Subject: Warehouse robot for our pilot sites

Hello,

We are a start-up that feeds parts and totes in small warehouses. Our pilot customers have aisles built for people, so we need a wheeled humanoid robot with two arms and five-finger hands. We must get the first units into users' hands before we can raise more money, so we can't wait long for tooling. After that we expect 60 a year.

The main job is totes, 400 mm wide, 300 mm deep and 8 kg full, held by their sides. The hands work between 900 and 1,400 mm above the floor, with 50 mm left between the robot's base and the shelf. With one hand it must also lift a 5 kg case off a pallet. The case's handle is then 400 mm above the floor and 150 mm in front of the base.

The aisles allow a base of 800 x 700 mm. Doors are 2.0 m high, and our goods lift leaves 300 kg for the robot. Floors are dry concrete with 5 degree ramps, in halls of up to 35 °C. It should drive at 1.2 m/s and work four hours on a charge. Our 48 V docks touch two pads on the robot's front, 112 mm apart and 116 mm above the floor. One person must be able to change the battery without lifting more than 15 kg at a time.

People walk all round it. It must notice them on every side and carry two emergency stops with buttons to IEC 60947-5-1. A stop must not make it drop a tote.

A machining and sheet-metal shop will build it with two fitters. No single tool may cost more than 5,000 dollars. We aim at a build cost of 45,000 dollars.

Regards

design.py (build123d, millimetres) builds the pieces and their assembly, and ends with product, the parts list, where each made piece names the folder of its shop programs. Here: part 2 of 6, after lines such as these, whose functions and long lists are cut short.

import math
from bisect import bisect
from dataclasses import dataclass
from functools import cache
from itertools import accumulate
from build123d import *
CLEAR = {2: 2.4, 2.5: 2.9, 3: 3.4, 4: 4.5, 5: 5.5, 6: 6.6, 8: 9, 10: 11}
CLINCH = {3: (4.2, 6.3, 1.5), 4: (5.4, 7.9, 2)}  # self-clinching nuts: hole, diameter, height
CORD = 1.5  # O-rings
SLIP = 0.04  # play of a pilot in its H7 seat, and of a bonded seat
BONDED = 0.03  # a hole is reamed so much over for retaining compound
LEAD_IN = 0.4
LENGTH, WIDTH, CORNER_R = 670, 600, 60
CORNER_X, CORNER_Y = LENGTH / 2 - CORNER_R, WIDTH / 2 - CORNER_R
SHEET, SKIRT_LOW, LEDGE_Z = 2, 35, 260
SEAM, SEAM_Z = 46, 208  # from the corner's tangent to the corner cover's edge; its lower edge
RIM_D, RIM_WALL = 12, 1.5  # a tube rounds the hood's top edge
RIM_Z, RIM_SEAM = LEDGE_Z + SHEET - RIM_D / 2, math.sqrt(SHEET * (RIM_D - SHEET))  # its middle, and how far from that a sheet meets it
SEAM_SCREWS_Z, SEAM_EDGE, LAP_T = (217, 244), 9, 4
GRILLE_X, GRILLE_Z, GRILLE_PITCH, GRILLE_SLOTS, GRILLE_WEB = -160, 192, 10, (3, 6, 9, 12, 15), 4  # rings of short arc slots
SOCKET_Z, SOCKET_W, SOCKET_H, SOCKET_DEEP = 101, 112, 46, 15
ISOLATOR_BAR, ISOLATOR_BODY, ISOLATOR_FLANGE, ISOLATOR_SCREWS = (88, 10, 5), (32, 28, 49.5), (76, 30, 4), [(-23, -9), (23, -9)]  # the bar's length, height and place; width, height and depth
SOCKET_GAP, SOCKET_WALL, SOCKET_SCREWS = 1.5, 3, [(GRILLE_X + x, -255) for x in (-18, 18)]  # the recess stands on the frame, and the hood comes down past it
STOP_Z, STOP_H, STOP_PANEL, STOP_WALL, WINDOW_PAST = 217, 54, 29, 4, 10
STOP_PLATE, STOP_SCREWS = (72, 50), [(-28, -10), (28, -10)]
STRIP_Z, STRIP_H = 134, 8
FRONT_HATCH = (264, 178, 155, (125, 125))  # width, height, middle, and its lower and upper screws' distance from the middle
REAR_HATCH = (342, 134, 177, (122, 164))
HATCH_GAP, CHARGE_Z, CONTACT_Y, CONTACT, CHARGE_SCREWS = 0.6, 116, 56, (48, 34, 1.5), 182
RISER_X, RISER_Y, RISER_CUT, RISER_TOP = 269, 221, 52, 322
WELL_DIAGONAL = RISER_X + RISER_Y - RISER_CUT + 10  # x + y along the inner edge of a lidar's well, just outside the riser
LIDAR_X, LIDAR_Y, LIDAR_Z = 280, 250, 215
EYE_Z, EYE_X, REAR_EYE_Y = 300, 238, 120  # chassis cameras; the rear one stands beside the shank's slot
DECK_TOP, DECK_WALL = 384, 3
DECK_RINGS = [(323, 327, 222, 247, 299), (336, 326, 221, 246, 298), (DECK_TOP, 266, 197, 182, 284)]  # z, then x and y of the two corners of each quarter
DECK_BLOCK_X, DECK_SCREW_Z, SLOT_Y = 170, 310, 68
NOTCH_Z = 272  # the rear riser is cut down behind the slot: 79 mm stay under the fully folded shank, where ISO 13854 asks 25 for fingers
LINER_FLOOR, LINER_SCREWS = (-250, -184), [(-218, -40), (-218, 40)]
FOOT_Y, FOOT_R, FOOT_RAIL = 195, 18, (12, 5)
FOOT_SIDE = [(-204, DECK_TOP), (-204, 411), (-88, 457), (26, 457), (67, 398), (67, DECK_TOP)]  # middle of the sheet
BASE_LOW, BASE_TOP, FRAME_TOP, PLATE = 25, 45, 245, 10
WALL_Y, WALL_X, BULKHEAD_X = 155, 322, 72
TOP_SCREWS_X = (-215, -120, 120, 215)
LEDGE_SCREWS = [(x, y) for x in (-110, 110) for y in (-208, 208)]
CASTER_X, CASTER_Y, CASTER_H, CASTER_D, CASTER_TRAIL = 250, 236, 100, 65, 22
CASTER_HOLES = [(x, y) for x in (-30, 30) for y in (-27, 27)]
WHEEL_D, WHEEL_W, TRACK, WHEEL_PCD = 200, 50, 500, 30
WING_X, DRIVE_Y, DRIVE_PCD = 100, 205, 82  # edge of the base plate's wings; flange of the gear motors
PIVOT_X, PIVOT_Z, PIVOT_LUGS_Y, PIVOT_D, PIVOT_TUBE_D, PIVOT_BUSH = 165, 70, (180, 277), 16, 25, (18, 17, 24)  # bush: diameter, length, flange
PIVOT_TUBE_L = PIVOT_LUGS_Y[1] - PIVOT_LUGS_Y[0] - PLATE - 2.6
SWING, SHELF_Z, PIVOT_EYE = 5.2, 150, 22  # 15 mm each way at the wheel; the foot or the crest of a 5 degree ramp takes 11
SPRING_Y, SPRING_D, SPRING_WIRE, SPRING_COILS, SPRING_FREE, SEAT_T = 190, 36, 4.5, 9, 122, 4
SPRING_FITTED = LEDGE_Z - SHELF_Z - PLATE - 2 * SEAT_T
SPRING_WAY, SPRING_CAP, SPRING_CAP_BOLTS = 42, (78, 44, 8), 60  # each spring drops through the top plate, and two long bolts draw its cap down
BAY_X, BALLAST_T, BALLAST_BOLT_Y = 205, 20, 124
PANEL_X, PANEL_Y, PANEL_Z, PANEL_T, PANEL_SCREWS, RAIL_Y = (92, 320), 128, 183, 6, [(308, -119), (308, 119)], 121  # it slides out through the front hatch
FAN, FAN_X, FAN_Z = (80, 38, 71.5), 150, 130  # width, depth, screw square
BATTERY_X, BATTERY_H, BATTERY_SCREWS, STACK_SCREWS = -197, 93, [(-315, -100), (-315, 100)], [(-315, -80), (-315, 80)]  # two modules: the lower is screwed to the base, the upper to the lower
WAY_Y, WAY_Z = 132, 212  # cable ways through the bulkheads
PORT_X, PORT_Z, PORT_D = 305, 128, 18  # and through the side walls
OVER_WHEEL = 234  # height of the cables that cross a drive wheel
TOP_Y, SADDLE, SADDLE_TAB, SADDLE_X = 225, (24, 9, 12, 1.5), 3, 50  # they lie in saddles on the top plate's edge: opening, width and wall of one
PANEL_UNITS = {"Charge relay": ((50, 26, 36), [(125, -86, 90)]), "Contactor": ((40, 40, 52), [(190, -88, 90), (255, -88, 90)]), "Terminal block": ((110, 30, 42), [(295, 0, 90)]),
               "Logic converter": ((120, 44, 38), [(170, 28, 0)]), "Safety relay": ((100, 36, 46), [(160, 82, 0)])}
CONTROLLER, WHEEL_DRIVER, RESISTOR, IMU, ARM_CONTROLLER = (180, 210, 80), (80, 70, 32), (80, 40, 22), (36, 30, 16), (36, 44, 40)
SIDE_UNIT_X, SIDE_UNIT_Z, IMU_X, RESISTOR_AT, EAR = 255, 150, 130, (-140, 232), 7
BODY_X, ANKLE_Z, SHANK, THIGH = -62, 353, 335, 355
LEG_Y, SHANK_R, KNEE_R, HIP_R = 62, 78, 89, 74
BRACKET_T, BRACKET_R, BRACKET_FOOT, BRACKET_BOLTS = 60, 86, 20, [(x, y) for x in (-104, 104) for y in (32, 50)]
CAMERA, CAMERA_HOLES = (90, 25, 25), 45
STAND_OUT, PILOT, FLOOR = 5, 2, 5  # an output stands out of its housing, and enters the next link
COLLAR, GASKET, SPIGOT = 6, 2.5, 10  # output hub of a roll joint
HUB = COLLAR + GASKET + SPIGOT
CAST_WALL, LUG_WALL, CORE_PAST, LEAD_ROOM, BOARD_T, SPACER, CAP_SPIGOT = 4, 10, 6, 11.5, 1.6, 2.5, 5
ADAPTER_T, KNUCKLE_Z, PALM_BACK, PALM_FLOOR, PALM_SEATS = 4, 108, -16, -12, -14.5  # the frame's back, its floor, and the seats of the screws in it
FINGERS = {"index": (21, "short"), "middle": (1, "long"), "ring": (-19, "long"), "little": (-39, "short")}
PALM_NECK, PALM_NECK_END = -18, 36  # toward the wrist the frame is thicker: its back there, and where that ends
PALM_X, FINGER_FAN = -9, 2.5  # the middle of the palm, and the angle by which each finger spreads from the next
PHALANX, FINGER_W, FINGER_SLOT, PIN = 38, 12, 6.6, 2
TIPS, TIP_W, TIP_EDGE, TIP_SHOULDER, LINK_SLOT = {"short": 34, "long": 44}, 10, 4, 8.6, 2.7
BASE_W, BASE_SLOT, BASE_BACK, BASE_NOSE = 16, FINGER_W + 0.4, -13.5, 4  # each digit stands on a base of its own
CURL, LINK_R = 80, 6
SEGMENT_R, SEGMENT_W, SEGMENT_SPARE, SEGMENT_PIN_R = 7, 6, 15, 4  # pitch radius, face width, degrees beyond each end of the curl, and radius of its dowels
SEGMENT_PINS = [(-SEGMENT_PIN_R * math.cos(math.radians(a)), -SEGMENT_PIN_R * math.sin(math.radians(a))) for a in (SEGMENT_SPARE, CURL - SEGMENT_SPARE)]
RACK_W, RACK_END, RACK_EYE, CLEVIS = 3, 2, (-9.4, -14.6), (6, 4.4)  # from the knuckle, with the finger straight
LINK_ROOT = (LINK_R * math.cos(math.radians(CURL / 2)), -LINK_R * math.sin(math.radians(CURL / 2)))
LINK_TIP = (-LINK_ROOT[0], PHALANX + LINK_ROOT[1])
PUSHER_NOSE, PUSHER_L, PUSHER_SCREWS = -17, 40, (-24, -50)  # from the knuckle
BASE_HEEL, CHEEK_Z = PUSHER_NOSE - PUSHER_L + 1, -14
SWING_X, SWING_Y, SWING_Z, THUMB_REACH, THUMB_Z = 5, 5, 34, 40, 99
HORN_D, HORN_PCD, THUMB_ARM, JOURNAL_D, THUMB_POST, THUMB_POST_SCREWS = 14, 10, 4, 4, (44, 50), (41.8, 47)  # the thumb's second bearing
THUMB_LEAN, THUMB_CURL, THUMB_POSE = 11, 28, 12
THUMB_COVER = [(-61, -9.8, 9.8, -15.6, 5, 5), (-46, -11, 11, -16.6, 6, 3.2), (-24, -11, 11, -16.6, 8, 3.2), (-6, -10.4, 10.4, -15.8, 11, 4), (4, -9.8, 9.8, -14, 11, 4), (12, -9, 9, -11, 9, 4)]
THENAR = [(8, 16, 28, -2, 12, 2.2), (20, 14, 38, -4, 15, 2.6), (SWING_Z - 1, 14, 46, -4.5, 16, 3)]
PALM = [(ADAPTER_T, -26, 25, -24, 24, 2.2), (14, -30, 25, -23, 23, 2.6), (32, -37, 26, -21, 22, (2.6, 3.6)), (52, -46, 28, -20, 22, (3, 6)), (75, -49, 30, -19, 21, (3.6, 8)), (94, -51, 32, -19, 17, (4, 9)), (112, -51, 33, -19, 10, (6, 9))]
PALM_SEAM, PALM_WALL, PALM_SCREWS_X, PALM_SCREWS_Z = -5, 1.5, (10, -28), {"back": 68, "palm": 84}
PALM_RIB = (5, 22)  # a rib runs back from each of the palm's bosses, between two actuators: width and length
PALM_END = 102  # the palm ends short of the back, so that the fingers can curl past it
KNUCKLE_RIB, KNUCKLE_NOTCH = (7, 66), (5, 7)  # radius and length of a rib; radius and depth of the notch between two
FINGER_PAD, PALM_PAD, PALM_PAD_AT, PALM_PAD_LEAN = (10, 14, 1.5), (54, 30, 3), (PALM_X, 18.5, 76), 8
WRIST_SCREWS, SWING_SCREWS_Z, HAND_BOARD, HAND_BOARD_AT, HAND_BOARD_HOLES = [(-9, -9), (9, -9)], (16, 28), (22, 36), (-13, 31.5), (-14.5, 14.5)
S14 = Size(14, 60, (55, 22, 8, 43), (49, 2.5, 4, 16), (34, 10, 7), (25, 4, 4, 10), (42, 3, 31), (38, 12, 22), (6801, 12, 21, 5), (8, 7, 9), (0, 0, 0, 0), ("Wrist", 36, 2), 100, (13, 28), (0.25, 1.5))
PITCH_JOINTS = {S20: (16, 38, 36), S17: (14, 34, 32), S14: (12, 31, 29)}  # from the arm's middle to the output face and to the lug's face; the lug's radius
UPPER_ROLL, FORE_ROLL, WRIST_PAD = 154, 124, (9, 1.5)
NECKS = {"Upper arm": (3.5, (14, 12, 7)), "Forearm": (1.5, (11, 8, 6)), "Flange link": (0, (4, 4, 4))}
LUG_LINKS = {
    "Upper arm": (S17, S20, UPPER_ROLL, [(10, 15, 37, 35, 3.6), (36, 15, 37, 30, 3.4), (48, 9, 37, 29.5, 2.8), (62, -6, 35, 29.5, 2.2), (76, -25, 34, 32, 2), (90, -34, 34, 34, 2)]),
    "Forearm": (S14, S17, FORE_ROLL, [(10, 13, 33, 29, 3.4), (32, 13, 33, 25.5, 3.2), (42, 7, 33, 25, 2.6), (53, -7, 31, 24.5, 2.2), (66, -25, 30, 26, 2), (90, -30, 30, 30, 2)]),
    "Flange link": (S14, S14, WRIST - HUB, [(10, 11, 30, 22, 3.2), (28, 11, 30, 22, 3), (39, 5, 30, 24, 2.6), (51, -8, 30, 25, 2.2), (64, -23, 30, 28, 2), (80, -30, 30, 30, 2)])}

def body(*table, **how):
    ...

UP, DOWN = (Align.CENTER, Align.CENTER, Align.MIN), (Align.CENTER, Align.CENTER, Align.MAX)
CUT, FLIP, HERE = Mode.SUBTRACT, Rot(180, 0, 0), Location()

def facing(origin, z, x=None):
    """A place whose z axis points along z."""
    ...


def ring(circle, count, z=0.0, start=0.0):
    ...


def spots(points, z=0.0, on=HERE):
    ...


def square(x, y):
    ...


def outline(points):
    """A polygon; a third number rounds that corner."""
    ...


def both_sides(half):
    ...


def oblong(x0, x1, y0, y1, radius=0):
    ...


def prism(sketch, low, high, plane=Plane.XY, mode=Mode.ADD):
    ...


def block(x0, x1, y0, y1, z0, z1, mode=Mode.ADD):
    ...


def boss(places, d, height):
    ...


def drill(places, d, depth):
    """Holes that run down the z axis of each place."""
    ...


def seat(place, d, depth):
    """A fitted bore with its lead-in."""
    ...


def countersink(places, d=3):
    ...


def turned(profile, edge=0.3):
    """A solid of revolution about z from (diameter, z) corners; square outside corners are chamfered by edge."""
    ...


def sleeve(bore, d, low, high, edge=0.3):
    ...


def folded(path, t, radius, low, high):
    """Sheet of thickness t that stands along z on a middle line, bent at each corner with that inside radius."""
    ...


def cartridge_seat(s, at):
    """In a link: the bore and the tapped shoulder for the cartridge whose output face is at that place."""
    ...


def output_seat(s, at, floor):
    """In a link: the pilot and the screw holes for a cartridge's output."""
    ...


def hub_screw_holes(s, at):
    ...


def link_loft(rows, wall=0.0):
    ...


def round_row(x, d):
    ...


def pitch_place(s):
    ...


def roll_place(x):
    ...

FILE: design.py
@cache
def lug_casting(name):
    """The outside of a link that runs from a lug on a pitch joint's output to a roll joint's tube, and its core."""
    roll, s, length, rows = LUG_LINKS[name]
    out, face, radius = PITCH_JOINTS[s]
    rear, lug, (floor, flanks) = roll.board_z - 5, pitch_place(s), NECKS[name]
    neck = [(max(x, cap_bore(s) / 2 - 8), y0 + floor, y1, half - flank, n) for (x, y0, y1, half, n), flank in zip(rows, flanks)]
    with BuildPart() as outside:
        add(lug * sleeve(0, 2 * radius, -PILOT, face - out, 0))
        add(link_loft([*rows, round_row(length - STAND_OUT, roll.link_d)]))
        if name == "Flange link":  # a round pad on each side of its neck
            x, y0, y1, half, _ = rows[2]
            with Locations(Pos(x, (y0 + y1) / 2), Pos(x, (y0 + y1) / 2) * FLIP):
                add(turned([(0, half - 3), (WRIST_PAD[0] + 3, half - 3), (WRIST_PAD[0], half + WRIST_PAD[1]), (0, half + WRIST_PAD[1])], 0))
    with BuildPart() as core:
        add(lug * sleeve(0, cap_bore(s) - 4, FLOOR + 2, face - out + CORE_PAST, 0))
        add(link_loft([*neck, *[(x, y0 + 2, *rest) for x, y0, *rest in rows[3:-1]], round_row(rows[-1][0] + 4, roll.room_d + 2 * CAST_WALL - 3)], CAST_WALL))
        add(roll_place(length) * turned([(0, rear - 5), (roll.room_d - 16, rear - 5), (roll.room_d, rear), (roll.room_d, roll.seat_z + 2), (roll.case[0] - 4, roll.seat_z + 2),
                                         (roll.case[0] - 4, CORE_PAST - STAND_OUT), (0, CORE_PAST - STAND_OUT)], 0))
    return outside.part, core.part


def make_lug_link(name):
    roll, s, length, _ = LUG_LINKS[name]
    out, face, _ = PITCH_JOINTS[s]
    outside, core = lug_casting(name)
    with BuildPart() as piece:
        add(outside)
        add(core, mode=CUT)
        seat(pitch_place(s) * Pos(0, 0, face - out), cap_bore(s), face - out - FLOOR)
        output_seat(s, pitch_place(s), FLOOR)
        drill([pitch_place(s) * Pos(0, 0, FLOOR)], s.grommet_d, FLOOR)
        cartridge_seat(roll, roll_place(length))
    return piece.part


def cap_bore(s):
    return 2 * (PITCH_JOINTS[s][2] - LUG_WALL)


def cover_bore(s):
    return s.link_d - 2 * CAST_WALL


def cap_groove(bore):
    """Its root's diameter and its flanks: the O-ring is squeezed by a fifth."""
    return bore - 1.6 * CORD, -3.5, -1.5


def plug_cap(bore, head):
    root, low, high = cap_groove(bore)
    with BuildPart() as piece:
        add(turned([*head, (bore - 0.2, 0), (bore - 0.2, -CAP_SPIGOT), (bore - 7, -CAP_SPIGOT), (bore - 7, 0), (0, 0)]))
        add(sleeve(root, bore, low, high, 0), mode=CUT)
    return piece.part


def make_joint_cap(s):
    d = 2 * PITCH_JOINTS[s][2] - 4
    return plug_cap(cap_bore(s), [(0, 2), (d - 3, 2), (d, 0.8), (d, 0)])


def make_barrel_cover(s):
    """Over the terminals and sockets of a pitch joint's board."""
    d = s.link_d - 1
    return plug_cap(cover_bore(s), [(0, 3), (d - 24, 3), (d - 4, 2.2), (d, 0.8), (d, 0)])


# ---------------------------------------------------------------- Hands
def across(points, x):
    """Places on a finger's side at (y, z) points."""
    return [facing((x, y, z), (1, 0, 0)) for y, z in points]


def from_back(points, y=PALM_BACK):
    return [facing((x, y, z), (0, -1, 0)) for x, z in points]


def make_hand_adapter():
    d = S14.link_d
    with BuildPart() as piece:
        add(turned([(9, 0.5), (d - 8, 0.5), (d - 8, -SPIGOT), (d, -SPIGOT), (d, ADAPTER_T - 2), (d - 4, ADAPTER_T), (9, ADAPTER_T)], LEAD_IN))
        drill(spots(WRIST_SCREWS, ADAPTER_T), CLEAR[3], ADAPTER_T)
        hub_screw_holes(S14, Pos(0, 0, -HUB) * Rot(0, 0, -90))
    return piece.part


def knuckles(side):
    """Where each finger stands, from the index on."""
    return [Pos(x * side, 0, KNUCKLE_Z) * Rot(0, side * FINGER_FAN * ((len(FINGERS) - 1) / 2 - k), 0) for k, (x, _) in enumerate(FINGERS.values())]


def pusher_screws(y):
    return from_back([(0, z) for z in PUSHER_SCREWS], y)


def make_palm_frame(side):
    """A groove sets each finger's base to its angle"""
    (board_x, board_z), step, end, half = HAND_BOARD_AT, KNUCKLE_Z + CHEEK_Z - 5, KNUCKLE_Z - 4, FINGER_W / 2 + 0.1
    plate = [(-14, ADAPTER_T), (14, ADAPTER_T), (14, 12, 4), (19, 48, 4), (24, 76, 4), (27, end, 3), (-45, end, 3), (-42, 76, 4), (-37, 52, 4), (-18, 16, 4), (-14, 12, 3.2)]
    neck = [*plate[:2], (plate[1][0], PALM_NECK_END, 4), (plate[-2][0], PALM_NECK_END, 4), *plate[-2:]]
    posts = [(board_x * side, board_z + z) for z in HAND_BOARD_HOLES]
    screws = [knuckle * at for knuckle in knuckles(side) for at in pusher_screws(PALM_NECK)] + from_back([(SWING_X * side, z) for z in SWING_SCREWS_Z + THUMB_POST_SCREWS], PALM_NECK)
    with BuildPart() as piece:
        for corners, back in ((plate, PALM_BACK), (neck, PALM_NECK)):
            prism(outline([(x * side, *rest) for x, *rest in corners]), -PALM_FLOOR, -back, Plane.XZ)
        block(-14, 14, PALM_FLOOR, -4.5, ADAPTER_T, ADAPTER_T + 6)
        block(-60, 60, BASE_BACK, PALM_FLOOR, step, end, CUT)
        for knuckle in knuckles(side):
            prism(oblong(-half, half, BASE_HEEL - 2.5, 0, 2.2), -PALM_FLOOR, -BASE_BACK, Plane(knuckle * Plane.XZ.location), CUT)
        boss(from_back(posts, PALM_FLOOR + 3), 5, 3)
        drill(from_back(posts), 2, PALM_FLOOR + 3 - PALM_BACK)
        drill(screws, CLEAR[2], PALM_FLOOR - PALM_NECK)
        drill(screws, 4.2, PALM_SEATS - PALM_NECK)
        drill(from_back([(x * side, z) for x in PALM_SCREWS_X for z in PALM_SCREWS_Z.values()]), 2, PALM_FLOOR - PALM_BACK)
        drill(spots(WRIST_SCREWS, ADAPTER_T + 6), 3, 6)
    return piece.part


def make_finger_base():
    """About its knuckle: a fork for the two pins, with a tongue that the actuator's screws clamp into the frame's groove"""
    with BuildPart() as piece:
        prism(outline([(BASE_BACK, BASE_HEEL), (PALM_FLOOR, BASE_HEEL), (PALM_FLOOR, CHEEK_Z, 3.2), (7.5, -7, 3), (7.5, BASE_NOSE, 6), (BASE_BACK, BASE_NOSE, 6)]), -BASE_W / 2, BASE_W / 2, Plane.YZ)
        block(-BASE_SLOT / 2, BASE_SLOT / 2, PALM_FLOOR, 10, BASE_HEEL, BASE_NOSE, CUT)
        for side in (-1, 1):
            block(side * FINGER_W / 2, side * BASE_W, BASE_BACK, PALM_FLOOR, BASE_HEEL, CHEEK_Z - 4, CUT)
        drill(across([(0, 0), LINK_ROOT], BASE_W / 2), PIN + BONDED, BASE_W)
        drill(pusher_screws(BASE_BACK), CLEAR[2], PALM_FLOOR - BASE_BACK)
    return piece.part


def palm_pad_place(side):
    x, y, z = PALM_PAD_AT
    return facing((x * side, y, z), (0, 1, 0), (1, 0, 0)) * Rot(PALM_PAD_LEAN, 0, 0)


def pad_outline(width, length, grown=0):
    return oblong(-width / 2 - grown, width / 2 + grown, -length / 2 - grown, length / 2 + grown, width / 6 + grown)


ALONG_HAND = Plane(origin=(0, 0, 0), x_dir=(0, 0, 1), z_dir=(0, 1, 0))


@cache
def left_hand_shell(half):
    way, end = 1 if half == "palm" else -1, PALM[-1][0]
    rows, loft, flat = [(*row, PALM_SEAM) for row in PALM], dict(side=way, draft=0, at=ALONG_HAND), Plane(palm_pad_place(1))
    feet = [facing((x, PALM_FLOOR if way > 0 else PALM_BACK, PALM_SCREWS_Z[half]), (0, way, 0)) for x in PALM_SCREWS_X]
    with BuildPart() as room:
        add(body(rows, PALM_WALL, **loft))
        if way > 0:
            split(bisect_by=flat.offset(-2 * PALM_WALL), keep=Keep.BOTTOM)
    with BuildPart() as piece:
        add(body(rows, **loft))
        if way < 0:  # a rib runs out over each knuckle
            with Locations(*[knuckle * Pos(0, PALM_BACK + 1, end - KNUCKLE_Z + 2) for knuckle in knuckles(1)]):
                Cone(KNUCKLE_RIB[0] / 2, KNUCKLE_RIB[0], KNUCKLE_RIB[1], align=DOWN)
            split(bisect_by=Plane.XY.offset(end - 0.5), keep=Keep.BOTTOM)
        else:  # the ball of the thumb
            add(body(THENAR, draft=0, at=ALONG_HAND))
            split(bisect_by=Plane.XY.offset(PALM_END), keep=Keep.BOTTOM)
        add(room.part, mode=CUT)
        boss(feet, 6.4, PALM_PAD_AT[1] - PALM_FLOOR - 2.5 if way > 0 else 2.6)  # those in the palm and their ribs take the squeeze and the load to the frame
        if way > 0:
            with Locations(*[Pos(x, PALM_FLOOR, PALM_SCREWS_Z[half]) * Rot(0, math.copysign(FINGER_FAN, x - PALM_X), 0) for x in PALM_SCREWS_X]):
                Box(PALM_RIB[0], PALM_PAD_AT[1] - PALM_FLOOR, PALM_RIB[1], align=(Align.CENTER, Align.MIN, Align.MAX))
        drill([at * Pos(0, 0, 40) for at in feet], CLEAR[2], 40)
        drill([at * Pos(0, 0, 40) for at in feet], 4.2, 38.5)
        if way < 0:
            (radius, depth), columns = KNUCKLE_NOTCH, [x for x, _ in FINGERS.values()]
            for x in [(a + b) / 2 for a, b in zip(columns, columns[1:])]:
                prism(outline([(x - 2 * radius, end + 2), (x, end - depth - 2, radius / 2), (x + 2 * radius, end + 2)]), 10, 30, Plane.XZ, CUT)
            prism(outline([(PALM_SEAM, PALM_END), (PALM_BACK + 1, end), (0, end), (0, PALM_END)]), -60, 60, Plane.YZ, CUT)
        else:
            split(bisect_by=flat, keep=Keep.BOTTOM)
            block(SWING_X - BASE_W / 2 - 1, 50, PALM_SEAM - 1, 30, SWING_Z - 0.6, SWING_Z + THUMB_ARM + 4, CUT)  # the thumb swings through here
    return piece.part


def make_hand_shell(side, half):
    return left_hand_shell(half) if side > 0 else mirror(left_hand_shell(half), Plane.YZ)


def make_thumb_base():
    """About the thumb's knuckle: a channel for its actuator, on an arm from the swing servo."""
    root, lean = SWING_Z - THUMB_Z, math.radians(THUMB_LEAN)
    horn = Rot(-THUMB_LEAN, 0, 0) * Pos(0, THUMB_REACH, root)
    on_arm = lambda y, height: (y, (root + height - y * math.sin(lean)) / math.cos(lean))
    toe = [on_arm((horn * Pos(0, HORN_D / 2, height)).position.Y, height) for height in (0, THUMB_ARM)]
    with BuildPart() as piece:
        prism(outline([(*on_arm(BASE_BACK, 0), 3), *toe, (*on_arm(2, THUMB_ARM), 5.5), (2, -24, 12), (7.5, -8, 4), (7.5, BASE_NOSE, 6), (BASE_BACK, BASE_NOSE, 9)]), -BASE_W / 2, BASE_W / 2, Plane.YZ)
        prism(oblong(-BASE_SLOT / 2, BASE_SLOT / 2, PUSHER_NOSE - PUSHER_L - 4, 20, 5.2), -20, -PALM_FLOOR, Plane.XZ, CUT)
        drill(across([(0, 0), LINK_ROOT], BASE_W / 2), PIN + BONDED, BASE_W)
        drill(pusher_screws(BASE_BACK), CLEAR[2], PALM_FLOOR - BASE_BACK)
        drill([horn * at for at in ring(HORN_PCD, 2, THUMB_ARM)], CLEAR[2], THUMB_ARM)
    return piece.part


def make_thumb_cover():
    """A rounded saddle over the thumb's base, under the actuator's screws."""
    with BuildPart() as piece:
        add(body([(*row, -6) for row in THUMB_COVER], draft=0, at=ALONG_HAND))
        prism(outline([(BASE_BACK, -70), (BASE_BACK, BASE_NOSE + 0.2, 9), (20, BASE_NOSE + 0.2), (20, -70)]), -BASE_W / 2 - 0.1, BASE_W / 2 + 0.1, Plane.YZ, CUT)
        block(-BASE_SLOT / 2 - 0.2, BASE_SLOT / 2 + 0.2, -8.8, 20, 0, 20, CUT)
        block(-RACK_W / 2 - 0.5, RACK_W / 2 + 0.5, PALM_FLOOR - 0.2, 0, -4, RACK_END + stroke(THUMB_CURL) + 0.5, CUT)
        prism(outline([(0, -70), (1, -24), (7, -8), (7, 0), (3, 6), (-7, 13), (20, 13), (20, -70)]), -20, 20, Plane.YZ, CUT)
        drill(across([(0, 0), LINK_ROOT], 20), PIN + 0.6, 40)
        drill(pusher_screws(-20), CLEAR[2], 10)
        drill(pusher_screws(-20), 4.2, 20 + PALM_SEATS)
    return piece.part


def make_thumb_spindle():
    """Clamped on the thumb's arm by the horn's screws. Its far end runs in the thumb post, so that a grip doesn't bend the servo's shaft"""
    low, high = (z - SWING_Z - THUMB_ARM for z in THUMB_POST)
    with BuildPart() as piece:
        add(turned([(0, 0), (HORN_D, 0), (HORN_D, 3), (5.8, 3), (5.8, low - 0.3), (JOURNAL_D - SLIP, low - 0.3), (JOURNAL_D - SLIP, high), (0, high)]))
        drill(ring(HORN_PCD, 2, 3, 90), CLEAR[2], 3)
    return piece.part


def make_thumb_post():
    """Stands behind the fingers' actuators, on a foot that reaches under the spindle's flange"""
    low, high = THUMB_POST
    with BuildPart() as piece:
        prism(outline([(PALM_FLOOR, low - 5), (-4.4, low - 5), (-4.4, low, 2.2), (SWING_Y + 3.7, low), (SWING_Y + 3.7, high), (PALM_FLOOR, high)]), -3.7, 3.7, Plane.YZ)
        drill([Pos(0, SWING_Y, high)], JOURNAL_D + BONDED, high - low)
        drill(from_back([(0, z) for z in THUMB_POST_SCREWS], PALM_FLOOR), 2, 5.6)
    return piece.part


def make_phalanx():
    with BuildPart() as piece:
        prism(outline([(-8.2, -7, 5), (1.6, -7, 3), (3.3, -1, 6), (3, 6, 3.2), (7, 12, 4), (7, PHALANX + 7, 7.4), (-8.2, PHALANX + 7, 7.4)]), -FINGER_W / 2, FINGER_W / 2, Plane.YZ)
        fillet(piece.faces().filter_by(Axis.X).edges(), 1.5)
        block(-FINGER_SLOT / 2, FINGER_SLOT / 2, -6.5, 10, -12, 50, CUT)
        for z0, z1 in ((-16, 9), (24, 52)):
            prism(oblong(-FINGER_SLOT / 2, FINGER_SLOT / 2, z0, z1, 3.2), -10, 10, Plane.XZ, CUT)
        drill(across([*SEGMENT_PINS, (0, PHALANX)], FINGER_W / 2), PIN + BONDED, FINGER_W)
        drill(across([(0, 0)], FINGER_W / 2), PIN + 0.1, FINGER_W)
    return piece.part


def make_fingertip(length):
    """About its own joint. Its forked tongue runs in the phalanx, and takes the link."""
    half, ear, corner = FINGER_SLOT / 2 - 0.2, (LINK_TIP[0], LINK_TIP[1] - PHALANX), TIP_EDGE + 0.2
    with BuildPart() as piece:
        prism(outline([(-8.2, -8, corner), (5, -4.5, corner), (5, 14, 20), (4.4, length, corner), (-4.4, length, corner), (-8.2, 5, 20)]), -TIP_W / 2, TIP_W / 2, Plane.YZ)
        fillet(piece.faces().filter_by(Axis.X).edges(), TIP_EDGE)
        for side in (-1, 1):
            block(side * half, side * TIP_W, -10, 10, -10, TIP_SHOULDER, CUT)
        prism(oblong(-LINK_SLOT / 2, LINK_SLOT / 2, -12, 4.5, 1.3), -10, 10, Plane.XZ, CUT)
        drill(across([(0, 0)], half), PIN + 0.1, 2 * half)
        drill(across([ear], half), PIN + BONDED, 2 * half)
    return piece.part


def make_finger_link():
    length = math.dist(LINK_ROOT, LINK_TIP)
    with BuildPart() as piece:
        with BuildSketch(), Locations((length / 2, 0)):
            SlotCenterToCenter(length, 4.2)
        extrude(amount=1.5)
        drill(spots([(0, 0), (length, 0)], 1.5), PIN + 0.1, 1.5)
    return piece.part


def make_pad(width, length, t, holes=()):
    with BuildPart() as piece:
        prism(pad_outline(width, length), 0, t)
        if holes:
            drill(spots(holes, t), 5.5, t)
    return piece.part


def make_palm_pad():
    """The shell's two screws are reached through it."""
    return make_pad(*PALM_PAD, [(x - PALM_PAD_AT[0], PALM_PAD_AT[2] - PALM_SCREWS_Z["palm"] - 0.1) for x in PALM_SCREWS_X])


def make_hand_board():
    with BuildPart() as piece:
        prism(oblong(-HAND_BOARD[0] / 2, HAND_BOARD[0] / 2, -HAND_BOARD[1] / 2, HAND_BOARD[1] / 2, 2), 0, BOARD_T)
        drill(spots([(0, y) for y in HAND_BOARD_HOLES], BOARD_T), 2.2, BOARD_T)
    return piece.part


def make_finger_actuator():
    """About the knuckle that it drives"""
    with BuildPart() as piece:
        prism(oblong(-6, 6, PALM_FLOOR, 0, 1.5), PUSHER_NOSE - PUSHER_L, PUSHER_NOSE)
        drill([Pos(0, -5, PUSHER_NOSE)], 3.6, 16)
        drill(from_back([(0, z) for z in PUSHER_SCREWS], PALM_FLOOR), 2, 4.5)
    return piece.part


def make_finger_rod():
    (_, z), (width, length) = RACK_EYE, CLEVIS
    with BuildPart() as piece:
        boss([Pos(0, -5, PUSHER_NOSE - 15)], 3.5, z - PUSHER_NOSE + 15)
        block(-width / 2, width / 2, PALM_FLOOR + 0.4, -3, z - length / 2, z + length / 2)
        block(-RACK_W / 2 - 0.05, RACK_W / 2 + 0.05, PALM_FLOOR, -SEGMENT_R, z - length, z + length, CUT)
        drill(across([RACK_EYE], width / 2), PIN + BONDED, width)
    return piece.part

def make_finger_rack():
    """Slides on the base's floor, which takes the thrust of the teeth. Drawn up to its pitch line"""
    with BuildPart() as piece:
        block(-RACK_W / 2, RACK_W / 2, PALM_FLOOR + 0.1, -SEGMENT_R - 0.1, RACK_EYE[1] - CLEVIS[1] / 2, RACK_END)
        drill(across([RACK_EYE], RACK_W / 2), PIN + BONDED, RACK_W)
    return piece.part


def make_finger_segment():
    """Drawn up to its pitch circle"""
    wedge = [(0, 0), *[(-2 * SEGMENT_R * math.cos(math.radians(a)), -2 * SEGMENT_R * math.sin(math.radians(a))) for a in (-SEGMENT_SPARE, CURL / 2, CURL + SEGMENT_SPARE)]]
    with BuildPart() as piece:
        with BuildSketch(Plane.YZ):
            Circle(SEGMENT_R)
            add(outline(wedge), mode=Mode.INTERSECT)
            Circle(PIN / 2 + 0.5, mode=CUT)
        extrude(amount=SEGMENT_W / 2, both=True)
        drill(across(SEGMENT_PINS, SEGMENT_W / 2), PIN + BONDED, SEGMENT_W)
    return piece.part


def make_thumb_servo():
    """About its axis, with the face of its horn at z = 0."""
    with BuildPart() as piece:
        block(-6, 6, PALM_FLOOR - SWING_Y, 6, -22, -3.2)
        drill([Pos(0, 0, -3.2)], 4.1, 5)
        drill(from_back([(0, z - SWING_Z) for z in SWING_SCREWS_Z], PALM_FLOOR - SWING_Y), 2, 4.5)
    return piece.part


def make_thumb_horn():
    with BuildPart() as piece:
        add(turned([(0, 0), (HORN_D, 0), (HORN_D, -3), (4, -3), (4, -8), (0, -8)], 0))
        drill(ring(HORN_PCD, 2), 2, 3)
    return piece.part


# ---------------------------------------------------------------- Frame and running gear
def ears(size, at=HERE, z=0.0):
    """The two screw places of a bought box. Both of the controller's lie behind the front hatch, through which it slides out."""
    x = size[0] / 2 + EAR
    return spots([(x, -80), (x, 80)] if size is CONTROLLER else [(-x, 0), (x, 0)], z, at)


def make_box_unit(size):
    length, width, height = size
    with BuildPart() as piece:
        block(-length / 2, length / 2, -width / 2, width / 2, 0, height)
        for x, y, _ in (at.position for at in ears(size)):
            block(0, x + math.copysign(5, x), y - 10, y + 10, 0, 2)
        if size is CONTROLLER:
            with Locations(*spots([(x, 0) for x in range(10 - length // 2, length // 2 - 5, 10)], height)):
                Box(7, width, 60, mode=CUT)  # cooling fins, along the fan's stream
        elif width >= 58:
            with Locations(*spots([(0, y) for y in range(10 - width // 2, width // 2 - 5, 10)], height)):
                Box(length, 5, 12, mode=CUT)  # cooling fins
        drill(ears(size, z=2), CLEAR[4], 2)
    return piece.part


def quarters(points):
    """An outline that is symmetric both ways, from its first quarter."""
    half = [(x, -y, *r) for x, y, *r in points[::-1]] + list(points)
    return outline(half + [(-x, -y, *r) for x, y, *r in half])


RESISTOR_PLACE = Pos(*RESISTOR_AT, BASE_TOP) * Rot(0, 0, 90)


def make_base_plate():
    with BuildPart() as piece:
        prism(quarters([(328, 175, 10), (185, 175, 10), (185, 290, 10), (WING_X, 290, 10), (WING_X, 186, 10)]), BASE_LOW, BASE_TOP)
        drill(ears(RESISTOR, RESISTOR_PLACE), 4, 12)
        drill(spots([(BAY_X, -BALLAST_BOLT_Y), (BAY_X, BALLAST_BOLT_Y)], BASE_TOP), 10, BASE_TOP - BASE_LOW)
        drill(spots(BATTERY_SCREWS, BASE_TOP), 6, BASE_TOP - BASE_LOW)
        drill(spots(SOCKET_SCREWS, BASE_TOP), 5, 14)
    return piece.part


LIDAR_SCREWS = [(LIDAR_X + x, LIDAR_Z - 40) for x in (-18, 18)]
FAN_SCREWS = [(FAN_X + x, FAN_Z + z) for x, z in square(FAN[2] / 2, FAN[2] / 2)[1:]]  # its fourth corner lies behind the swing arm


def make_side_wall():
    """Flat: its y is the height. One serves in each quarter of the frame; the wheel motors drop in between them. The large port lets the cooling air through; the small one takes cables, so that none passes the wall's end, where the hood comes down."""
    with BuildPart() as piece:
        block(BULKHEAD_X - 4, WALL_X, BASE_TOP, FRAME_TOP, 0, PLATE)
        prism(oblong(100, 230, WAY_Z - 20, WAY_Z + 12, 10), 0, PLATE, mode=CUT)
        drill([Pos(FAN_X, FAN_Z, PLATE)], FAN[0] - 4, PLATE)
        drill([Pos(PORT_X, PORT_Z, PLATE)], PORT_D, PLATE)
        drill(spots(FAN_SCREWS, PLATE), 4, PLATE)
        drill(spots(LIDAR_SCREWS, PLATE), 5, PLATE)
        drill(ears(WHEEL_DRIVER, Pos(SIDE_UNIT_X, SIDE_UNIT_Z), PLATE), 4, PLATE)
        drill([facing((x, FRAME_TOP, PLATE / 2), (0, 1, 0)) for x in TOP_SCREWS_X if x > 0], 6, 15)
    return piece.part


def make_bulkhead():
    with BuildPart() as piece:
        block(-WALL_Y, WALL_Y, BASE_TOP, FRAME_TOP, 0, PLATE)
        prism(oblong(-WAY_Y - 11, WAY_Y + 11, WAY_Z - 22, FRAME_TOP + 20, 10), 0, PLATE, mode=CUT)  # cable way
    return piece.part


def make_caster_shelf():
    with BuildPart() as piece:
        prism(outline([(-50, WALL_Y + PLATE - CASTER_Y), (50, WALL_Y + PLATE - CASTER_Y), (50, 42, 15), (-50, 42, 15)]), 0, PLATE)
        drill(spots(CASTER_HOLES, PLATE), 8, PLATE)
    return piece.part


def bracket_bolts(z):
    return spots([(BODY_X + x, side * (LEG_Y + STAND_OUT - PILOT + y)) for side in (-1, 1) for x, y in BRACKET_BOLTS], z)


EYE_SCREWS = [(EYE_X - 20, y) for y in (-20, 20)]
EYES = [HERE, Pos(0, REAR_EYE_Y) * Rot(0, 0, 180)]
SPRING_TOPS = spots([(0, -SPRING_Y), (0, SPRING_Y)], LEDGE_Z)
CABLE_WAY, CABLE_WAYS = (50, 26, 10), [(BODY_X, 140), (BODY_X - 20, -185), (IMU_X + 50, 75)]
SADDLES = [facing((x, side * TOP_Y, (FRAME_TOP + LEDGE_Z) / 2), (0, side, 0), (-side, 0, 0)) for side in (-1, 1) for x in (-SADDLE_X, SADDLE_X)]


def make_top_plate():
    t = LEDGE_Z - FRAME_TOP
    with BuildPart() as piece:
        prism(quarters([(270, 155, 10), (200, TOP_Y, 10)]), FRAME_TOP, LEDGE_Z)
        with BuildSketch(Plane.XY.offset(FRAME_TOP)), Locations(*CABLE_WAYS):
            RectangleRounded(*CABLE_WAY)
        extrude(amount=t, mode=CUT)
        drill(spots([(x, side * (WALL_Y + PLATE / 2)) for x in TOP_SCREWS_X for side in (-1, 1)], LEDGE_Z), 7, t)  # coarse, for the welded frame
        drill(SPRING_TOPS, SPRING_WAY, t)
        drill([top * at for top in SPRING_TOPS for at in ring(SPRING_CAP_BOLTS, 2)], 6, t)
        drill(bracket_bolts(LEDGE_Z), 10, t)
        drill(spots(LEDGE_SCREWS, LEDGE_Z), 5, t)
        drill([at for eye in EYES for at in spots(EYE_SCREWS, LEDGE_Z, eye)] + spots(LINER_SCREWS, LEDGE_Z) + ears(IMU, Pos(IMU_X, 0, LEDGE_Z)), 4, t)
        drill(SADDLES, 4, 12)
    return piece.part


def make_wire_saddle():
    """Hangs from its screw, and keeps the cables off a drive wheel's tread; its latch is left out"""
    (span, height, width, wall), middle = SADDLE, OVER_WHEEL - (FRAME_TOP + LEDGE_Z) / 2
    with BuildPart() as piece:
        block(-width / 2, width / 2, middle, width / 2, 0, SADDLE_TAB)
        block(-width / 2, width / 2, middle - height / 2 - wall, middle + height / 2 + wall, -wall, span + wall)
        block(-width / 2, width / 2, middle - height / 2, middle + height / 2, 0, span, CUT)
        drill([Pos(0, 0, SADDLE_TAB)], CLEAR[4], SADDLE_TAB)
    return piece.part


def make_spring_cap():
    length, width, t = SPRING_CAP
    with BuildPart() as piece:
        prism(oblong(-length / 2, length / 2, -width / 2, width / 2, 12), 0, t)
        drill([Pos(0, 0, t)], 12.1, t)
        drill(ring(SPRING_CAP_BOLTS, 2, t), CLEAR[6], t)
    return piece.part


def make_edge_grommet():
    with BuildPart() as piece:
        with BuildSketch():
            RectangleRounded(*CABLE_WAY)
            offset(amount=-1.5, mode=CUT)
        extrude(amount=LEDGE_Z - FRAME_TOP)
    return piece.part


def make_ballast_plate():
    with BuildPart() as piece:
        prism(oblong(-111, 111, -143, 143, 12), 0, BALLAST_T)
        drill(spots([(0, -BALLAST_BOLT_Y), (0, BALLAST_BOLT_Y)], BALLAST_T), CLEAR[10], BALLAST_T)
        drill(ears(CONTROLLER, z=BALLAST_T), 4, 11)
    return piece.part


# Bent pieces: middle line, thickness, inside radius, and the ends along the bends
LIDAR_FOLD = ([(WALL_Y + PLATE + 1.5, LIDAR_Z - 55), (WALL_Y + PLATE + 1.5, LIDAR_Z - 1.5), (LIDAR_Y + 28, LIDAR_Z - 1.5)], 3, 3, LIDAR_X - 28, LIDAR_X + 28)
EYE_FOLD = ([(EYE_X - 30, LEDGE_Z + 1), (EYE_X - 1, LEDGE_Z + 1), (EYE_X - 1, EYE_Z + 10)], 2, 2, -32, 32)
SKIRT_FOLD = ([(SEAM - CORNER_X, (SHEET - WIDTH) / 2), ((LENGTH - SHEET) / 2, (SHEET - WIDTH) / 2), ((LENGTH - SHEET) / 2, CORNER_Y - SEAM)], SHEET, CORNER_R - SHEET, SKIRT_LOW, RIM_Z - RIM_SEAM)
CORNER_FOLD, COVER_FOLD = (([((LENGTH - SHEET) / 2, CORNER_Y - SEAM + gap), ((LENGTH - SHEET) / 2, (WIDTH - SHEET) / 2), (CORNER_X - SEAM + gap, (WIDTH - SHEET) / 2)], SHEET, CORNER_R - SHEET, low, high)
                           for gap, low, high in ((0, SKIRT_LOW, SEAM_Z - HATCH_GAP), (HATCH_GAP, SEAM_Z, LEDGE_Z - HATCH_GAP)))
FOOT_FOLD = (FOOT_SIDE, SHEET, FOOT_R, -FOOT_Y, FOOT_Y)
SOCKET_Y = SHEET + SOCKET_GAP + SOCKET_DEEP + 1.5 * SOCKET_WALL - WIDTH / 2
SOCKET_FOLD = ([(SOCKET_Y + 34, BASE_TOP + SOCKET_WALL / 2), (SOCKET_Y, BASE_TOP + SOCKET_WALL / 2), (SOCKET_Y, SOCKET_Z + SOCKET_H / 2)], SOCKET_WALL, 3, GRILLE_X - 31, GRILLE_X + 31)
LINER_FOLD = (both_sides([(SLOT_Y + SHEET / 2, DECK_TOP - DECK_WALL - 1), (SLOT_Y + SHEET / 2, LEDGE_Z + SHEET / 2)]), SHEET, 2, DECK_WALL + 2 - DECK_RINGS[1][1], BODY_X - BRACKET_R - 2)
RISER_FOLD = ([(RISER_CUT + 2 - RISER_X, -RISER_Y), (RISER_X, -RISER_Y), (RISER_X, RISER_Y - RISER_CUT), (RISER_X - RISER_CUT, RISER_Y)], SHEET, 2, LEDGE_Z + SHEET, RISER_TOP)


def make_swing_arm():
    """Flat: its y is the height. Each drive wheel trails on its own arm. The lower edge stops on the base plate, the horn under the top plate."""
    eye, rear = PIVOT_EYE, -50
    toe, stop = Vector(PIVOT_X + eye, PIVOT_Z - eye), Vector(PIVOT_X, PIVOT_Z) + Vector(WING_X - PIVOT_X, BASE_TOP - PIVOT_Z).rotate(Axis.Z, -SWING)
    heel = toe + (stop - toe) * ((rear - toe.X) / (stop.X - toe.X))
    horn = PIVOT_Z + (FRAME_TOP - PIVOT_Z - (PIVOT_X - rear) * math.sin(math.radians(SWING))) / math.cos(math.radians(SWING))
    axle = Pos(0, WHEEL_D / 2, PLATE)
    with BuildPart() as piece:
        prism(outline([(rear, heel.Y, 14), (toe.X, toe.Y, eye - 1), (toe.X, PIVOT_Z + eye, eye - 1), (140, PIVOT_Z + eye, 40), (42, SHELF_Z, 20),
                       (rear + 20, SHELF_Z, 4), (rear + 20, horn, 4), (rear, horn)]), 0, PLATE)
        drill([axle], 64.5, PLATE)
        drill([axle * at for at in ring(DRIVE_PCD, 4, 0, 45)], CLEAR[6], PLATE)
        drill([Pos(PIVOT_X, PIVOT_Z, PLATE)], PIVOT_TUBE_D + 0.3, PLATE)
    return piece.part


def make_spring_shelf():
    """Welded on a swing arm, about its spring."""
    with BuildPart() as piece:
        prism(oblong(-22, 22, -22, DRIVE_Y + PLATE - SPRING_Y, 4), 0, PLATE)
        drill([Pos(0, 0, PLATE)], 12.1, PLATE)
    return piece.part


def make_pivot_tube():
    """Welded through a swing arm. Its bushes lie on both sides of the wheel's plane."""
    return sleeve(PIVOT_BUSH[0], PIVOT_TUBE_D, -PIVOT_TUBE_L / 2, PIVOT_TUBE_L / 2, LEAD_IN)


def make_pivot_lug():
    """About the pivot. Each pair is welded to the base plate, and then reamed in line."""
    with BuildPart() as piece:
        prism(outline(both_sides([(18, BASE_TOP - PIVOT_Z), (18, 18, 8)])), 0, PLATE)
        drill([Pos(0, 0, PLATE)], PIVOT_D + BONDED, PLATE)
        drill([facing((0, 18, PLATE / 2), (0, 1, 0))], 5, 14)
    return piece.part


def make_pivot_pin():
    half = (PIVOT_LUGS_Y[1] - PIVOT_LUGS_Y[0] + PLATE) / 2 + 1.5
    return sleeve(0, PIVOT_D, -half, half)


def make_pivot_bush():
    d, length, flange = PIVOT_BUSH
    return turned([(PIVOT_D + 0.06, 1), (flange, 1), (flange, 0), (d, 0), (d, 1 - length), (PIVOT_D + 0.06, 1 - length)])  # ISO 3547


def make_spring_seat():
    d = SPRING_D - 2 * SPRING_WIRE - 1.5
    return turned([(0, -7), (11.8, -7), (11.8, 0), (39, 0), (39, SEAT_T), (d, SEAT_T), (d, SEAT_T + 10), (0, SEAT_T + 10)], 0.8)


def make_wheel_spring():
    return sleeve(SPRING_D - 2 * SPRING_WIRE, SPRING_D, 0, SPRING_FITTED, 0)


def make_wheel_motor():
    with BuildPart() as piece:
        prism(oblong(-30, 30, -30, 30, 6), -180, -60)
        boss([Pos(0, 0, -60)], 62, 52)
        prism(oblong(-36, 36, -36, 36, 6), -10, 0)
        boss([HERE], 64, 20)
        drill([Pos(0, 0, 20)], 44.2, 15)
        drill(ring(DRIVE_PCD, 4, 0, 45), 6, 10)
    return piece.part


WHEEL_FACE = TRACK / 2 - DRIVE_Y - 15  # from the gearbox's flange to the wheel's web


def make_wheel_flange():
    with BuildPart() as piece:
        add(turned([(0, 5.2), (44, 5.2), (44, WHEEL_FACE), (16 - SLIP, WHEEL_FACE), (16 - SLIP, WHEEL_FACE + 4), (0, WHEEL_FACE + 4)]))
        drill(ring(WHEEL_PCD, 4, WHEEL_FACE), 6, 14)
    return piece.part


def make_drive_wheel():
    low, high, rim = -10, WHEEL_W - 10, WHEEL_D - 40
    with BuildPart() as piece:
        add(turned([(16, 0), (rim, 0), (rim, low), (WHEEL_D - 8, low), (WHEEL_D, low + 4), (WHEEL_D, high - 4), (WHEEL_D - 8, high), (rim, high), (rim, 10), (16, 10)], 0))
        drill(ring(WHEEL_PCD, 4, 10), CLEAR[6], 10)
    return piece.part


def make_caster_plate():
    with BuildPart() as piece:
        prism(oblong(-40, 40, -37, 37, 8), CASTER_H - 4, CASTER_H)
        add(sleeve(20.2, 56, CASTER_H - 13, CASTER_H - 4, 0))
        drill(spots(CASTER_HOLES, CASTER_H), CLEAR[8], 4)
    return piece.part


def make_caster_fork():
    top, axle = CASTER_H - 13.2, CASTER_D / 2
    with BuildPart() as piece:
        prism(outline([(26, top), (-30, top), (-CASTER_TRAIL - 12, axle - 12, 10), (-CASTER_TRAIL + 8, axle - 12, 10)]), -19, 19, Plane.XZ)
        block(-60, 40, -15, 15, 0, top - 6, CUT)
        boss([Pos(0, 0, top)], 20, 8)
        boss([facing((-CASTER_TRAIL, -19, axle), (0, 1, 0))], 10, 38)
    return piece.part


def make_caster_wheel():
    return turned([(10.1, -14.8), (CASTER_D - 8, -13), (CASTER_D, -9), (CASTER_D, 9), (CASTER_D - 8, 13), (10.1, 14.8)], 0)


def battery_spots(screws, z):
    return spots([(x - BATTERY_X, y) for x, y in screws], z)


def make_battery():
    """One of two modules in series."""
    with BuildPart() as piece:
        prism(oblong(-108, 108, -146, 146, 8), 0, BATTERY_H)
        for side in (-1, 1):
            block(-125, -108, side * 72, side * 110, 0, 4)
            block(-125, -108, side * 72, side * 88, BATTERY_H - 14, BATTERY_H)
        block(-128, -108, -70, -25, 30, 60)  # plug
        block(-128, -108, 0, 66, 30, 60)  # holder of the main fuse
        drill(battery_spots(BATTERY_SCREWS + STACK_SCREWS, 4), CLEAR[6], 4)
        drill(battery_spots(STACK_SCREWS, BATTERY_H), 6, 14)
    return piece.part


def make_power_panel():
    """With its rails it roofs the duct in which the computer lies."""
    with BuildPart() as piece:
        prism(oblong(*PANEL_X, -PANEL_Y, PANEL_Y, 5), -PANEL_T, 0)
        drill([at for size, places in PANEL_UNITS.values() for x, y, turn in places for at in ears(size, Pos(x, y) * Rot(0, 0, turn))], 4, PANEL_T)
        drill(spots(PANEL_SCREWS), CLEAR[4], PANEL_T)
    return piece.part


def make_panel_rail():
    """It lies outside the tips of the switchgear's screws, and has a lug at the front for the panel's."""
    (rear, front), (x, y) = PANEL_X, PANEL_SCREWS[1]
    with BuildPart() as piece:
        prism(outline([(rear, WALL_Y), (rear, RAIL_Y, 4), (x - 20, RAIL_Y, 4), (x - 9, y - 9, 4), (front, y - 9, 4), (front, WALL_Y)]), -PANEL_T / 2, PANEL_T / 2)
        drill([Pos(x, y, PANEL_T / 2)], 4, PANEL_T)
        drill([Pos(BAY_X, BALLAST_BOLT_Y, PANEL_T / 2)], 14, PANEL_T)  # for the driver
    return piece.part


def make_lidar_bracket():
    with BuildPart() as piece:
        folded(*LIDAR_FOLD)
        drill([facing((WALL_Y + PLATE + 3, z, x), (1, 0, 0)) for x, z in LIDAR_SCREWS], CLEAR[5], 3)
        drill([facing((LIDAR_Y, LIDAR_Z, x), (0, 1, 0)) for x, _ in LIDAR_SCREWS], CLEAR[4], 3)
        drill([facing((LIDAR_Y - 14, LIDAR_Z, LIDAR_X), (0, 1, 0))], 16, 3)  # for the plug
    return piece.part


def make_lidar():
    with BuildPart() as piece:
        prism(oblong(-29, 29, -29, 29, 6), 0, 52)
        add(turned([(0, 52), (54, 52), (52, 62), (46, 64), (44, 96), (38, 100), (0, 100)], 0))
        drill([at * FLIP for at in ring(36, 2)], 4, 8)
    return piece.part


def make_camera_bracket():
    with BuildPart() as piece:
        folded(*EYE_FOLD)
        drill([facing((x, LEDGE_Z + 2, y), (0, 1, 0)) for x, y in EYE_SCREWS], CLEAR[4], 2)
        drill([facing((EYE_X, EYE_Z, side * CAMERA_HOLES / 2), (1, 0, 0)) for side in (-1, 1)], CLEAR[3], 2)
    return piece.part


def make_depth_camera():
    with BuildPart() as piece:
        with BuildSketch():
            SlotOverall(CAMERA[0], CAMERA[1])
        extrude(amount=CAMERA[2])
        drill(spots([(-32, 0), (-17, 0), (12, 0), (32, 0)], CAMERA[2]), 9, 0.8)
        drill([at * FLIP for at in ring(CAMERA_HOLES, 2)], 3, 6)
    return piece.part


# ---------------------------------------------------------------- Hood, deck and foot
def hatch_outline(hatch, gap=0):
    width, height, middle, _ = hatch
    return oblong(-width / 2 - gap, width / 2 + gap, middle - height / 2 - gap, middle + height / 2 + gap, 5 + gap)


def hatch_screws(hatch):
    _, height, middle, spread = hatch
    return [(side * spread[z > 0], middle + z) for side, z in square(1, height / 2 - 9)]


def seam_screws():
    """On the front left corner cover."""
    return [at for z in SEAM_SCREWS_Z for at in (facing((LENGTH / 2, CORNER_Y - SEAM + SEAM_EDGE, z), (1, 0, 0), (0, 0, 1)), facing((CORNER_X - SEAM + SEAM_EDGE, WIDTH / 2, z), (0, 1, 0), (0, 0, 1)))]


RIGHT_SIDE = facing((0, -WIDTH / 2, 0), (0, -1, 0), (1, 0, 0))
FRONT = facing((LENGTH / 2, 0, 0), (1, 0, 0), (0, 1, 0))


def make_skirt(front):
    """The right side and the front; the other skirt, turned round, is the left side and the rear."""
    width = 3 if front else 6  # the speaker's grille; on the left the fan's inlet
    with BuildPart() as piece:
        folded(*SKIRT_FOLD)
        for z, high in ((STOP_Z, STOP_H), (STRIP_Z, STRIP_H + 0.4)):
            block(CORNER_X - WINDOW_PAST, LENGTH, -WIDTH, WINDOW_PAST - CORNER_Y, z - high / 2, z + high / 2, CUT)
        prism(hatch_outline(FRONT_HATCH if front else REAR_HATCH, HATCH_GAP), -SHEET, 0, Plane(FRONT), CUT)
        with BuildSketch(Plane(RIGHT_SIDE * Pos(GRILLE_X, GRILLE_Z))):
            for k, count in enumerate(GRILLE_SLOTS, 1):
                radius = k * GRILLE_PITCH
                with BuildLine(mode=Mode.PRIVATE):
                    arc = CenterArc((0, 0), radius, 90 * k, 360 / count - math.degrees((GRILLE_WEB + width) / radius))
                with PolarLocations(0, count):
                    SlotArc(arc, width)
        extrude(amount=SHEET, dir=(0, 1, 0), mode=CUT)
        if front:
            prism(oblong(GRILLE_X - SOCKET_W / 2, GRILLE_X + SOCKET_W / 2, SOCKET_Z - SOCKET_H / 2, SOCKET_Z + SOCKET_H / 2, 2), -SHEET, 0, Plane(RIGHT_SIDE), CUT)
    return piece.part


def make_corner_panel():
    """Welded between the skirts, under a lidar."""
    with BuildPart() as piece:
        folded(*CORNER_FOLD)
        block(CORNER_X - WINDOW_PAST, LENGTH, CORNER_Y - WINDOW_PAST, WIDTH, STRIP_Z - STRIP_H / 2 - 0.2, STRIP_Z + STRIP_H / 2 + 0.2, CUT)
    return piece.part


def make_corner_cover():
    """In front of a lidar's foot."""
    with BuildPart() as piece:
        folded(*COVER_FOLD)
        drill(seam_screws(), CLEAR[3], SHEET)
    return piece.part


RIM_PATH, RIM_R = [(SEAM - CORNER_X, (RIM_D - WIDTH) / 2, RIM_Z), ((LENGTH - RIM_D) / 2, (RIM_D - WIDTH) / 2, RIM_Z), ((LENGTH - RIM_D) / 2, CORNER_Y - SEAM, RIM_Z)], CORNER_R - RIM_D / 2


def make_rim():
    """Between a skirt and the ledge; both seams are filled and ground flush."""
    with BuildPart() as piece:
        with BuildLine():
            FilletPolyline(*RIM_PATH, radius=RIM_R)
        with BuildSketch(Plane(origin=RIM_PATH[0], z_dir=(1, 0, 0))):
            Circle(RIM_D / 2)
            Circle(RIM_D / 2 - RIM_WALL, mode=CUT)
        sweep()
    return piece.part


def make_lap_strip():
    """Welded behind a skirt's end; the corner cover is screwed to it. x is the height above the lower screw"""
    with BuildPart() as piece:
        prism(oblong(-25, 32, -17, 17, 3), 0, LAP_T)
        drill(spots([(z - SEAM_SCREWS_Z[0], 0) for z in SEAM_SCREWS_Z], LAP_T), 3, LAP_T)
    return piece.part


def make_hatch_tab():
    """Welded behind each corner of a hatch's opening"""
    with BuildPart() as piece:
        prism(oblong(-7, 21, -8, 8, 3), 0, LAP_T)
        drill([Pos(0, 0, LAP_T)], 4, LAP_T)
    return piece.part


def make_ledge():
    inset, well_x, well_y = RIM_D / 2 + RIM_SEAM, CORNER_X - SEAM, CORNER_Y - SEAM
    with BuildPart() as piece:
        with BuildSketch(Plane.XY.offset(LEDGE_Z)):
            RectangleRounded(LENGTH - 2 * inset, WIDTH - 2 * inset, CORNER_R - inset)
            with PolarLocations(0, 2):  # an open well round each lidar
                add(outline([(WELL_DIAGONAL - well_y, well_y), (LENGTH, well_y), (LENGTH, WIDTH), (well_x, WIDTH), (well_x, WELL_DIAGONAL - well_x)]), mode=CUT)
            add(quarters([(252, 150, 10), (205, 199, 10)]), mode=CUT)
            RectangleRounded(SPRING_CAP[0] + 4, 2 * SPRING_Y + SPRING_CAP[1] + 4, 12, mode=CUT)
        extrude(amount=SHEET)
        drill(spots(LEDGE_SCREWS, LEDGE_Z + SHEET), CLEAR[5], SHEET)
    return piece.part


def deck_screws():
    return [facing((x, -RISER_Y - SHEET / 2, DECK_SCREW_Z), (0, -1, 0)) for x in (-DECK_BLOCK_X, DECK_BLOCK_X)]


def make_riser(rear):
    with BuildPart() as piece:
        folded(*RISER_FOLD)
        prism(Pos(-REAR_EYE_Y * rear, EYE_Z) * oblong(-42, 42, -8, 8, 7), RISER_X - SHEET, RISER_X + SHEET, Plane.YZ, CUT)  # camera window
        if rear:
            prism(oblong(-SLOT_Y, SLOT_Y, NOTCH_Z, DECK_TOP, 5), RISER_X - SHEET, RISER_X + SHEET, Plane.YZ, CUT)
        drill(deck_screws(), CLEAR[4], SHEET)
    return piece.part


def make_slot_liner():
    """Floor and walls of the deck's slot: they shut off the deck's edges and all under it from a hand. Its y is the height, and z runs forward."""
    (*_, (_, top)), _, _, rear, front = LINER_FOLD
    (x0, x1), (lip, brim, crown), riser, foot = LINER_FLOOR, DECK_RINGS, SHEET - RISER_X, LEDGE_Z + BRACKET_FOOT + 12
    side = [(x0, LEDGE_Z), (x1, LEDGE_Z), (x1, foot, 3), (front, foot), (front, top), (DECK_WALL + 1 - crown[1], top), (rear, brim[0] - DECK_WALL), (rear, lip[0]), (riser, lip[0]), (riser, NOTCH_Z), (x0, NOTCH_Z, 3)]
    with BuildPart() as piece:
        folded(*LINER_FOLD)
        prism(outline(side), -WIDTH, WIDTH, Plane.ZY, Mode.INTERSECT)
        drill([facing((y, LEDGE_Z + SHEET, x), (0, 1, 0)) for x, y in LINER_SCREWS], CLEAR[4], SHEET)
    return piece.part


def make_front_hatch():
    """It lies flush in the skirt."""
    with BuildPart() as piece:
        prism(hatch_outline(FRONT_HATCH), 0, SHEET)
        drill(spots(hatch_screws(FRONT_HATCH), SHEET), CLEAR[4], SHEET)
        prism(oblong(-80, 80, CHARGE_Z - 20, CHARGE_Z + 20, 4), 0, SHEET, mode=CUT)
        drill([Pos(0, CHARGE_Z) * at for at in ring(CHARGE_SCREWS, 2, SHEET)], CLINCH[3][0], SHEET)
    return piece.part


def make_rear_hatch():
    """In front of the battery's plug and fuse. The battery's two modules pass its opening one after the other."""
    with BuildPart() as piece:
        prism(hatch_outline(REAR_HATCH), 0, SHEET)
        drill(spots(hatch_screws(REAR_HATCH), SHEET), CLEAR[4], SHEET)
    return piece.part


def contact_outline():
    return oblong(-CONTACT[0] / 2, CONTACT[0] / 2, -CONTACT[1] / 2, CONTACT[1] / 2, 3)


def make_charging_plate():
    with BuildPart() as piece:
        prism(oblong(-101, 101, -29, 29, 20), 0, 2)
        prism(oblong(-79, 79, -19, 19, 4), -12, 0)
        for y in (-CONTACT_Y, CONTACT_Y):
            prism(Pos(y, 0) * contact_outline(), 2 - CONTACT[2], 2, mode=CUT)
        countersink(ring(CHARGE_SCREWS, 2, 2))
    return piece.part


def make_charging_contact():
    with BuildPart() as piece:
        prism(contact_outline(), -CONTACT[2], 0)
    return piece.part


def make_docking_sensor():
    with BuildPart() as piece:
        prism(outline(both_sides([(12, -20), (12, 14), (0, 26)])), 0, 0.5)
    return piece.part


def corner_band(outer, inner, past):
    """A band round a corner's centre, in the first quarter, that runs on past both tangents."""
    return outline([(outer, -past), (outer, outer, outer), (-past, outer), (-past, inner), (inner, inner, inner), (inner, -past)])


def make_light_strip():
    with BuildPart() as piece:
        prism(corner_band(CORNER_R + 0.5, CORNER_R - 7, WINDOW_PAST - 2.8), 0, STRIP_H)
        for plane in (Plane.XY, Plane(origin=(0, 0, STRIP_H), x_dir=(0, 1, 0), z_dir=(0, 0, -1))):
            prism(oblong(CORNER_R - 7, CORNER_R - SHEET, -WINDOW_PAST - 11, -5), 0, STRIP_H, plane)  # tabs bonded to the skirt
    return piece.part


def make_led_tape():
    with BuildPart() as piece:
        prism(corner_band(CORNER_R - 7.05, CORNER_R - 9.5, WINDOW_PAST - 2), 0, STRIP_H)
    return piece.part


STOP_FACE = Rot(0, 0, 45) * facing((STOP_PANEL, 0, 0), (1, 0, 0), (0, 1, 0))


def make_stop_recess():
    """About the corner's centre."""
    inner, past, mouth = CORNER_R - SHEET - 0.1, WINDOW_PAST + 14, (CORNER_R + WINDOW_PAST) / math.sqrt(2)
    back = (STOP_PANEL - STOP_WALL) * math.sqrt(2) - inner + 3
    with BuildPart() as piece:
        prism(outline([(inner, -past), (inner, inner, inner), (-past, inner), (-past, inner - 3), (back, inner - 3), (inner - 3, back), (inner - 3, -past)]), -STOP_H / 2 - 5, STOP_H / 2 + 5)
        prism(oblong(1 - mouth, mouth - 1, -STOP_H / 2, STOP_H / 2), 0, CORNER_R, Plane(STOP_FACE), CUT)
        drill([STOP_FACE], 32, 10)
        drill(spots(STOP_SCREWS, on=STOP_FACE), 2.3, 10)
    return piece.part


def make_stop_plate():
    """It comes out to the front with its button. The hole is 22.3 to IEC 60947-5-1."""
    width, height = STOP_PLATE
    with BuildPart() as piece:
        prism(oblong(-width / 2, width / 2, -height / 2, height / 2, 3), 0, SHEET)
        drill([Pos(0, 0, SHEET)], 22.3, SHEET)
        drill(spots(STOP_SCREWS, SHEET), CLEAR[3], SHEET)
    return piece.part


def make_stop_button():
    """Body and mushroom as one"""
    return turned([(0, -42), (22, -42), (22, 0), (29, 0), (29, 8), (20, 8), (20, 13), (40, 13), (40, 22), (30, 27), (0, 28)], 0)


def make_panel_nut():
    return sleeve(22, 30, 0, 5)


def isolator_outline(play=0):
    width, height, _ = ISOLATOR_BODY
    return oblong(-width / 2 - play, width / 2 + play, -height / 2 - play, height / 2 + play, 3)
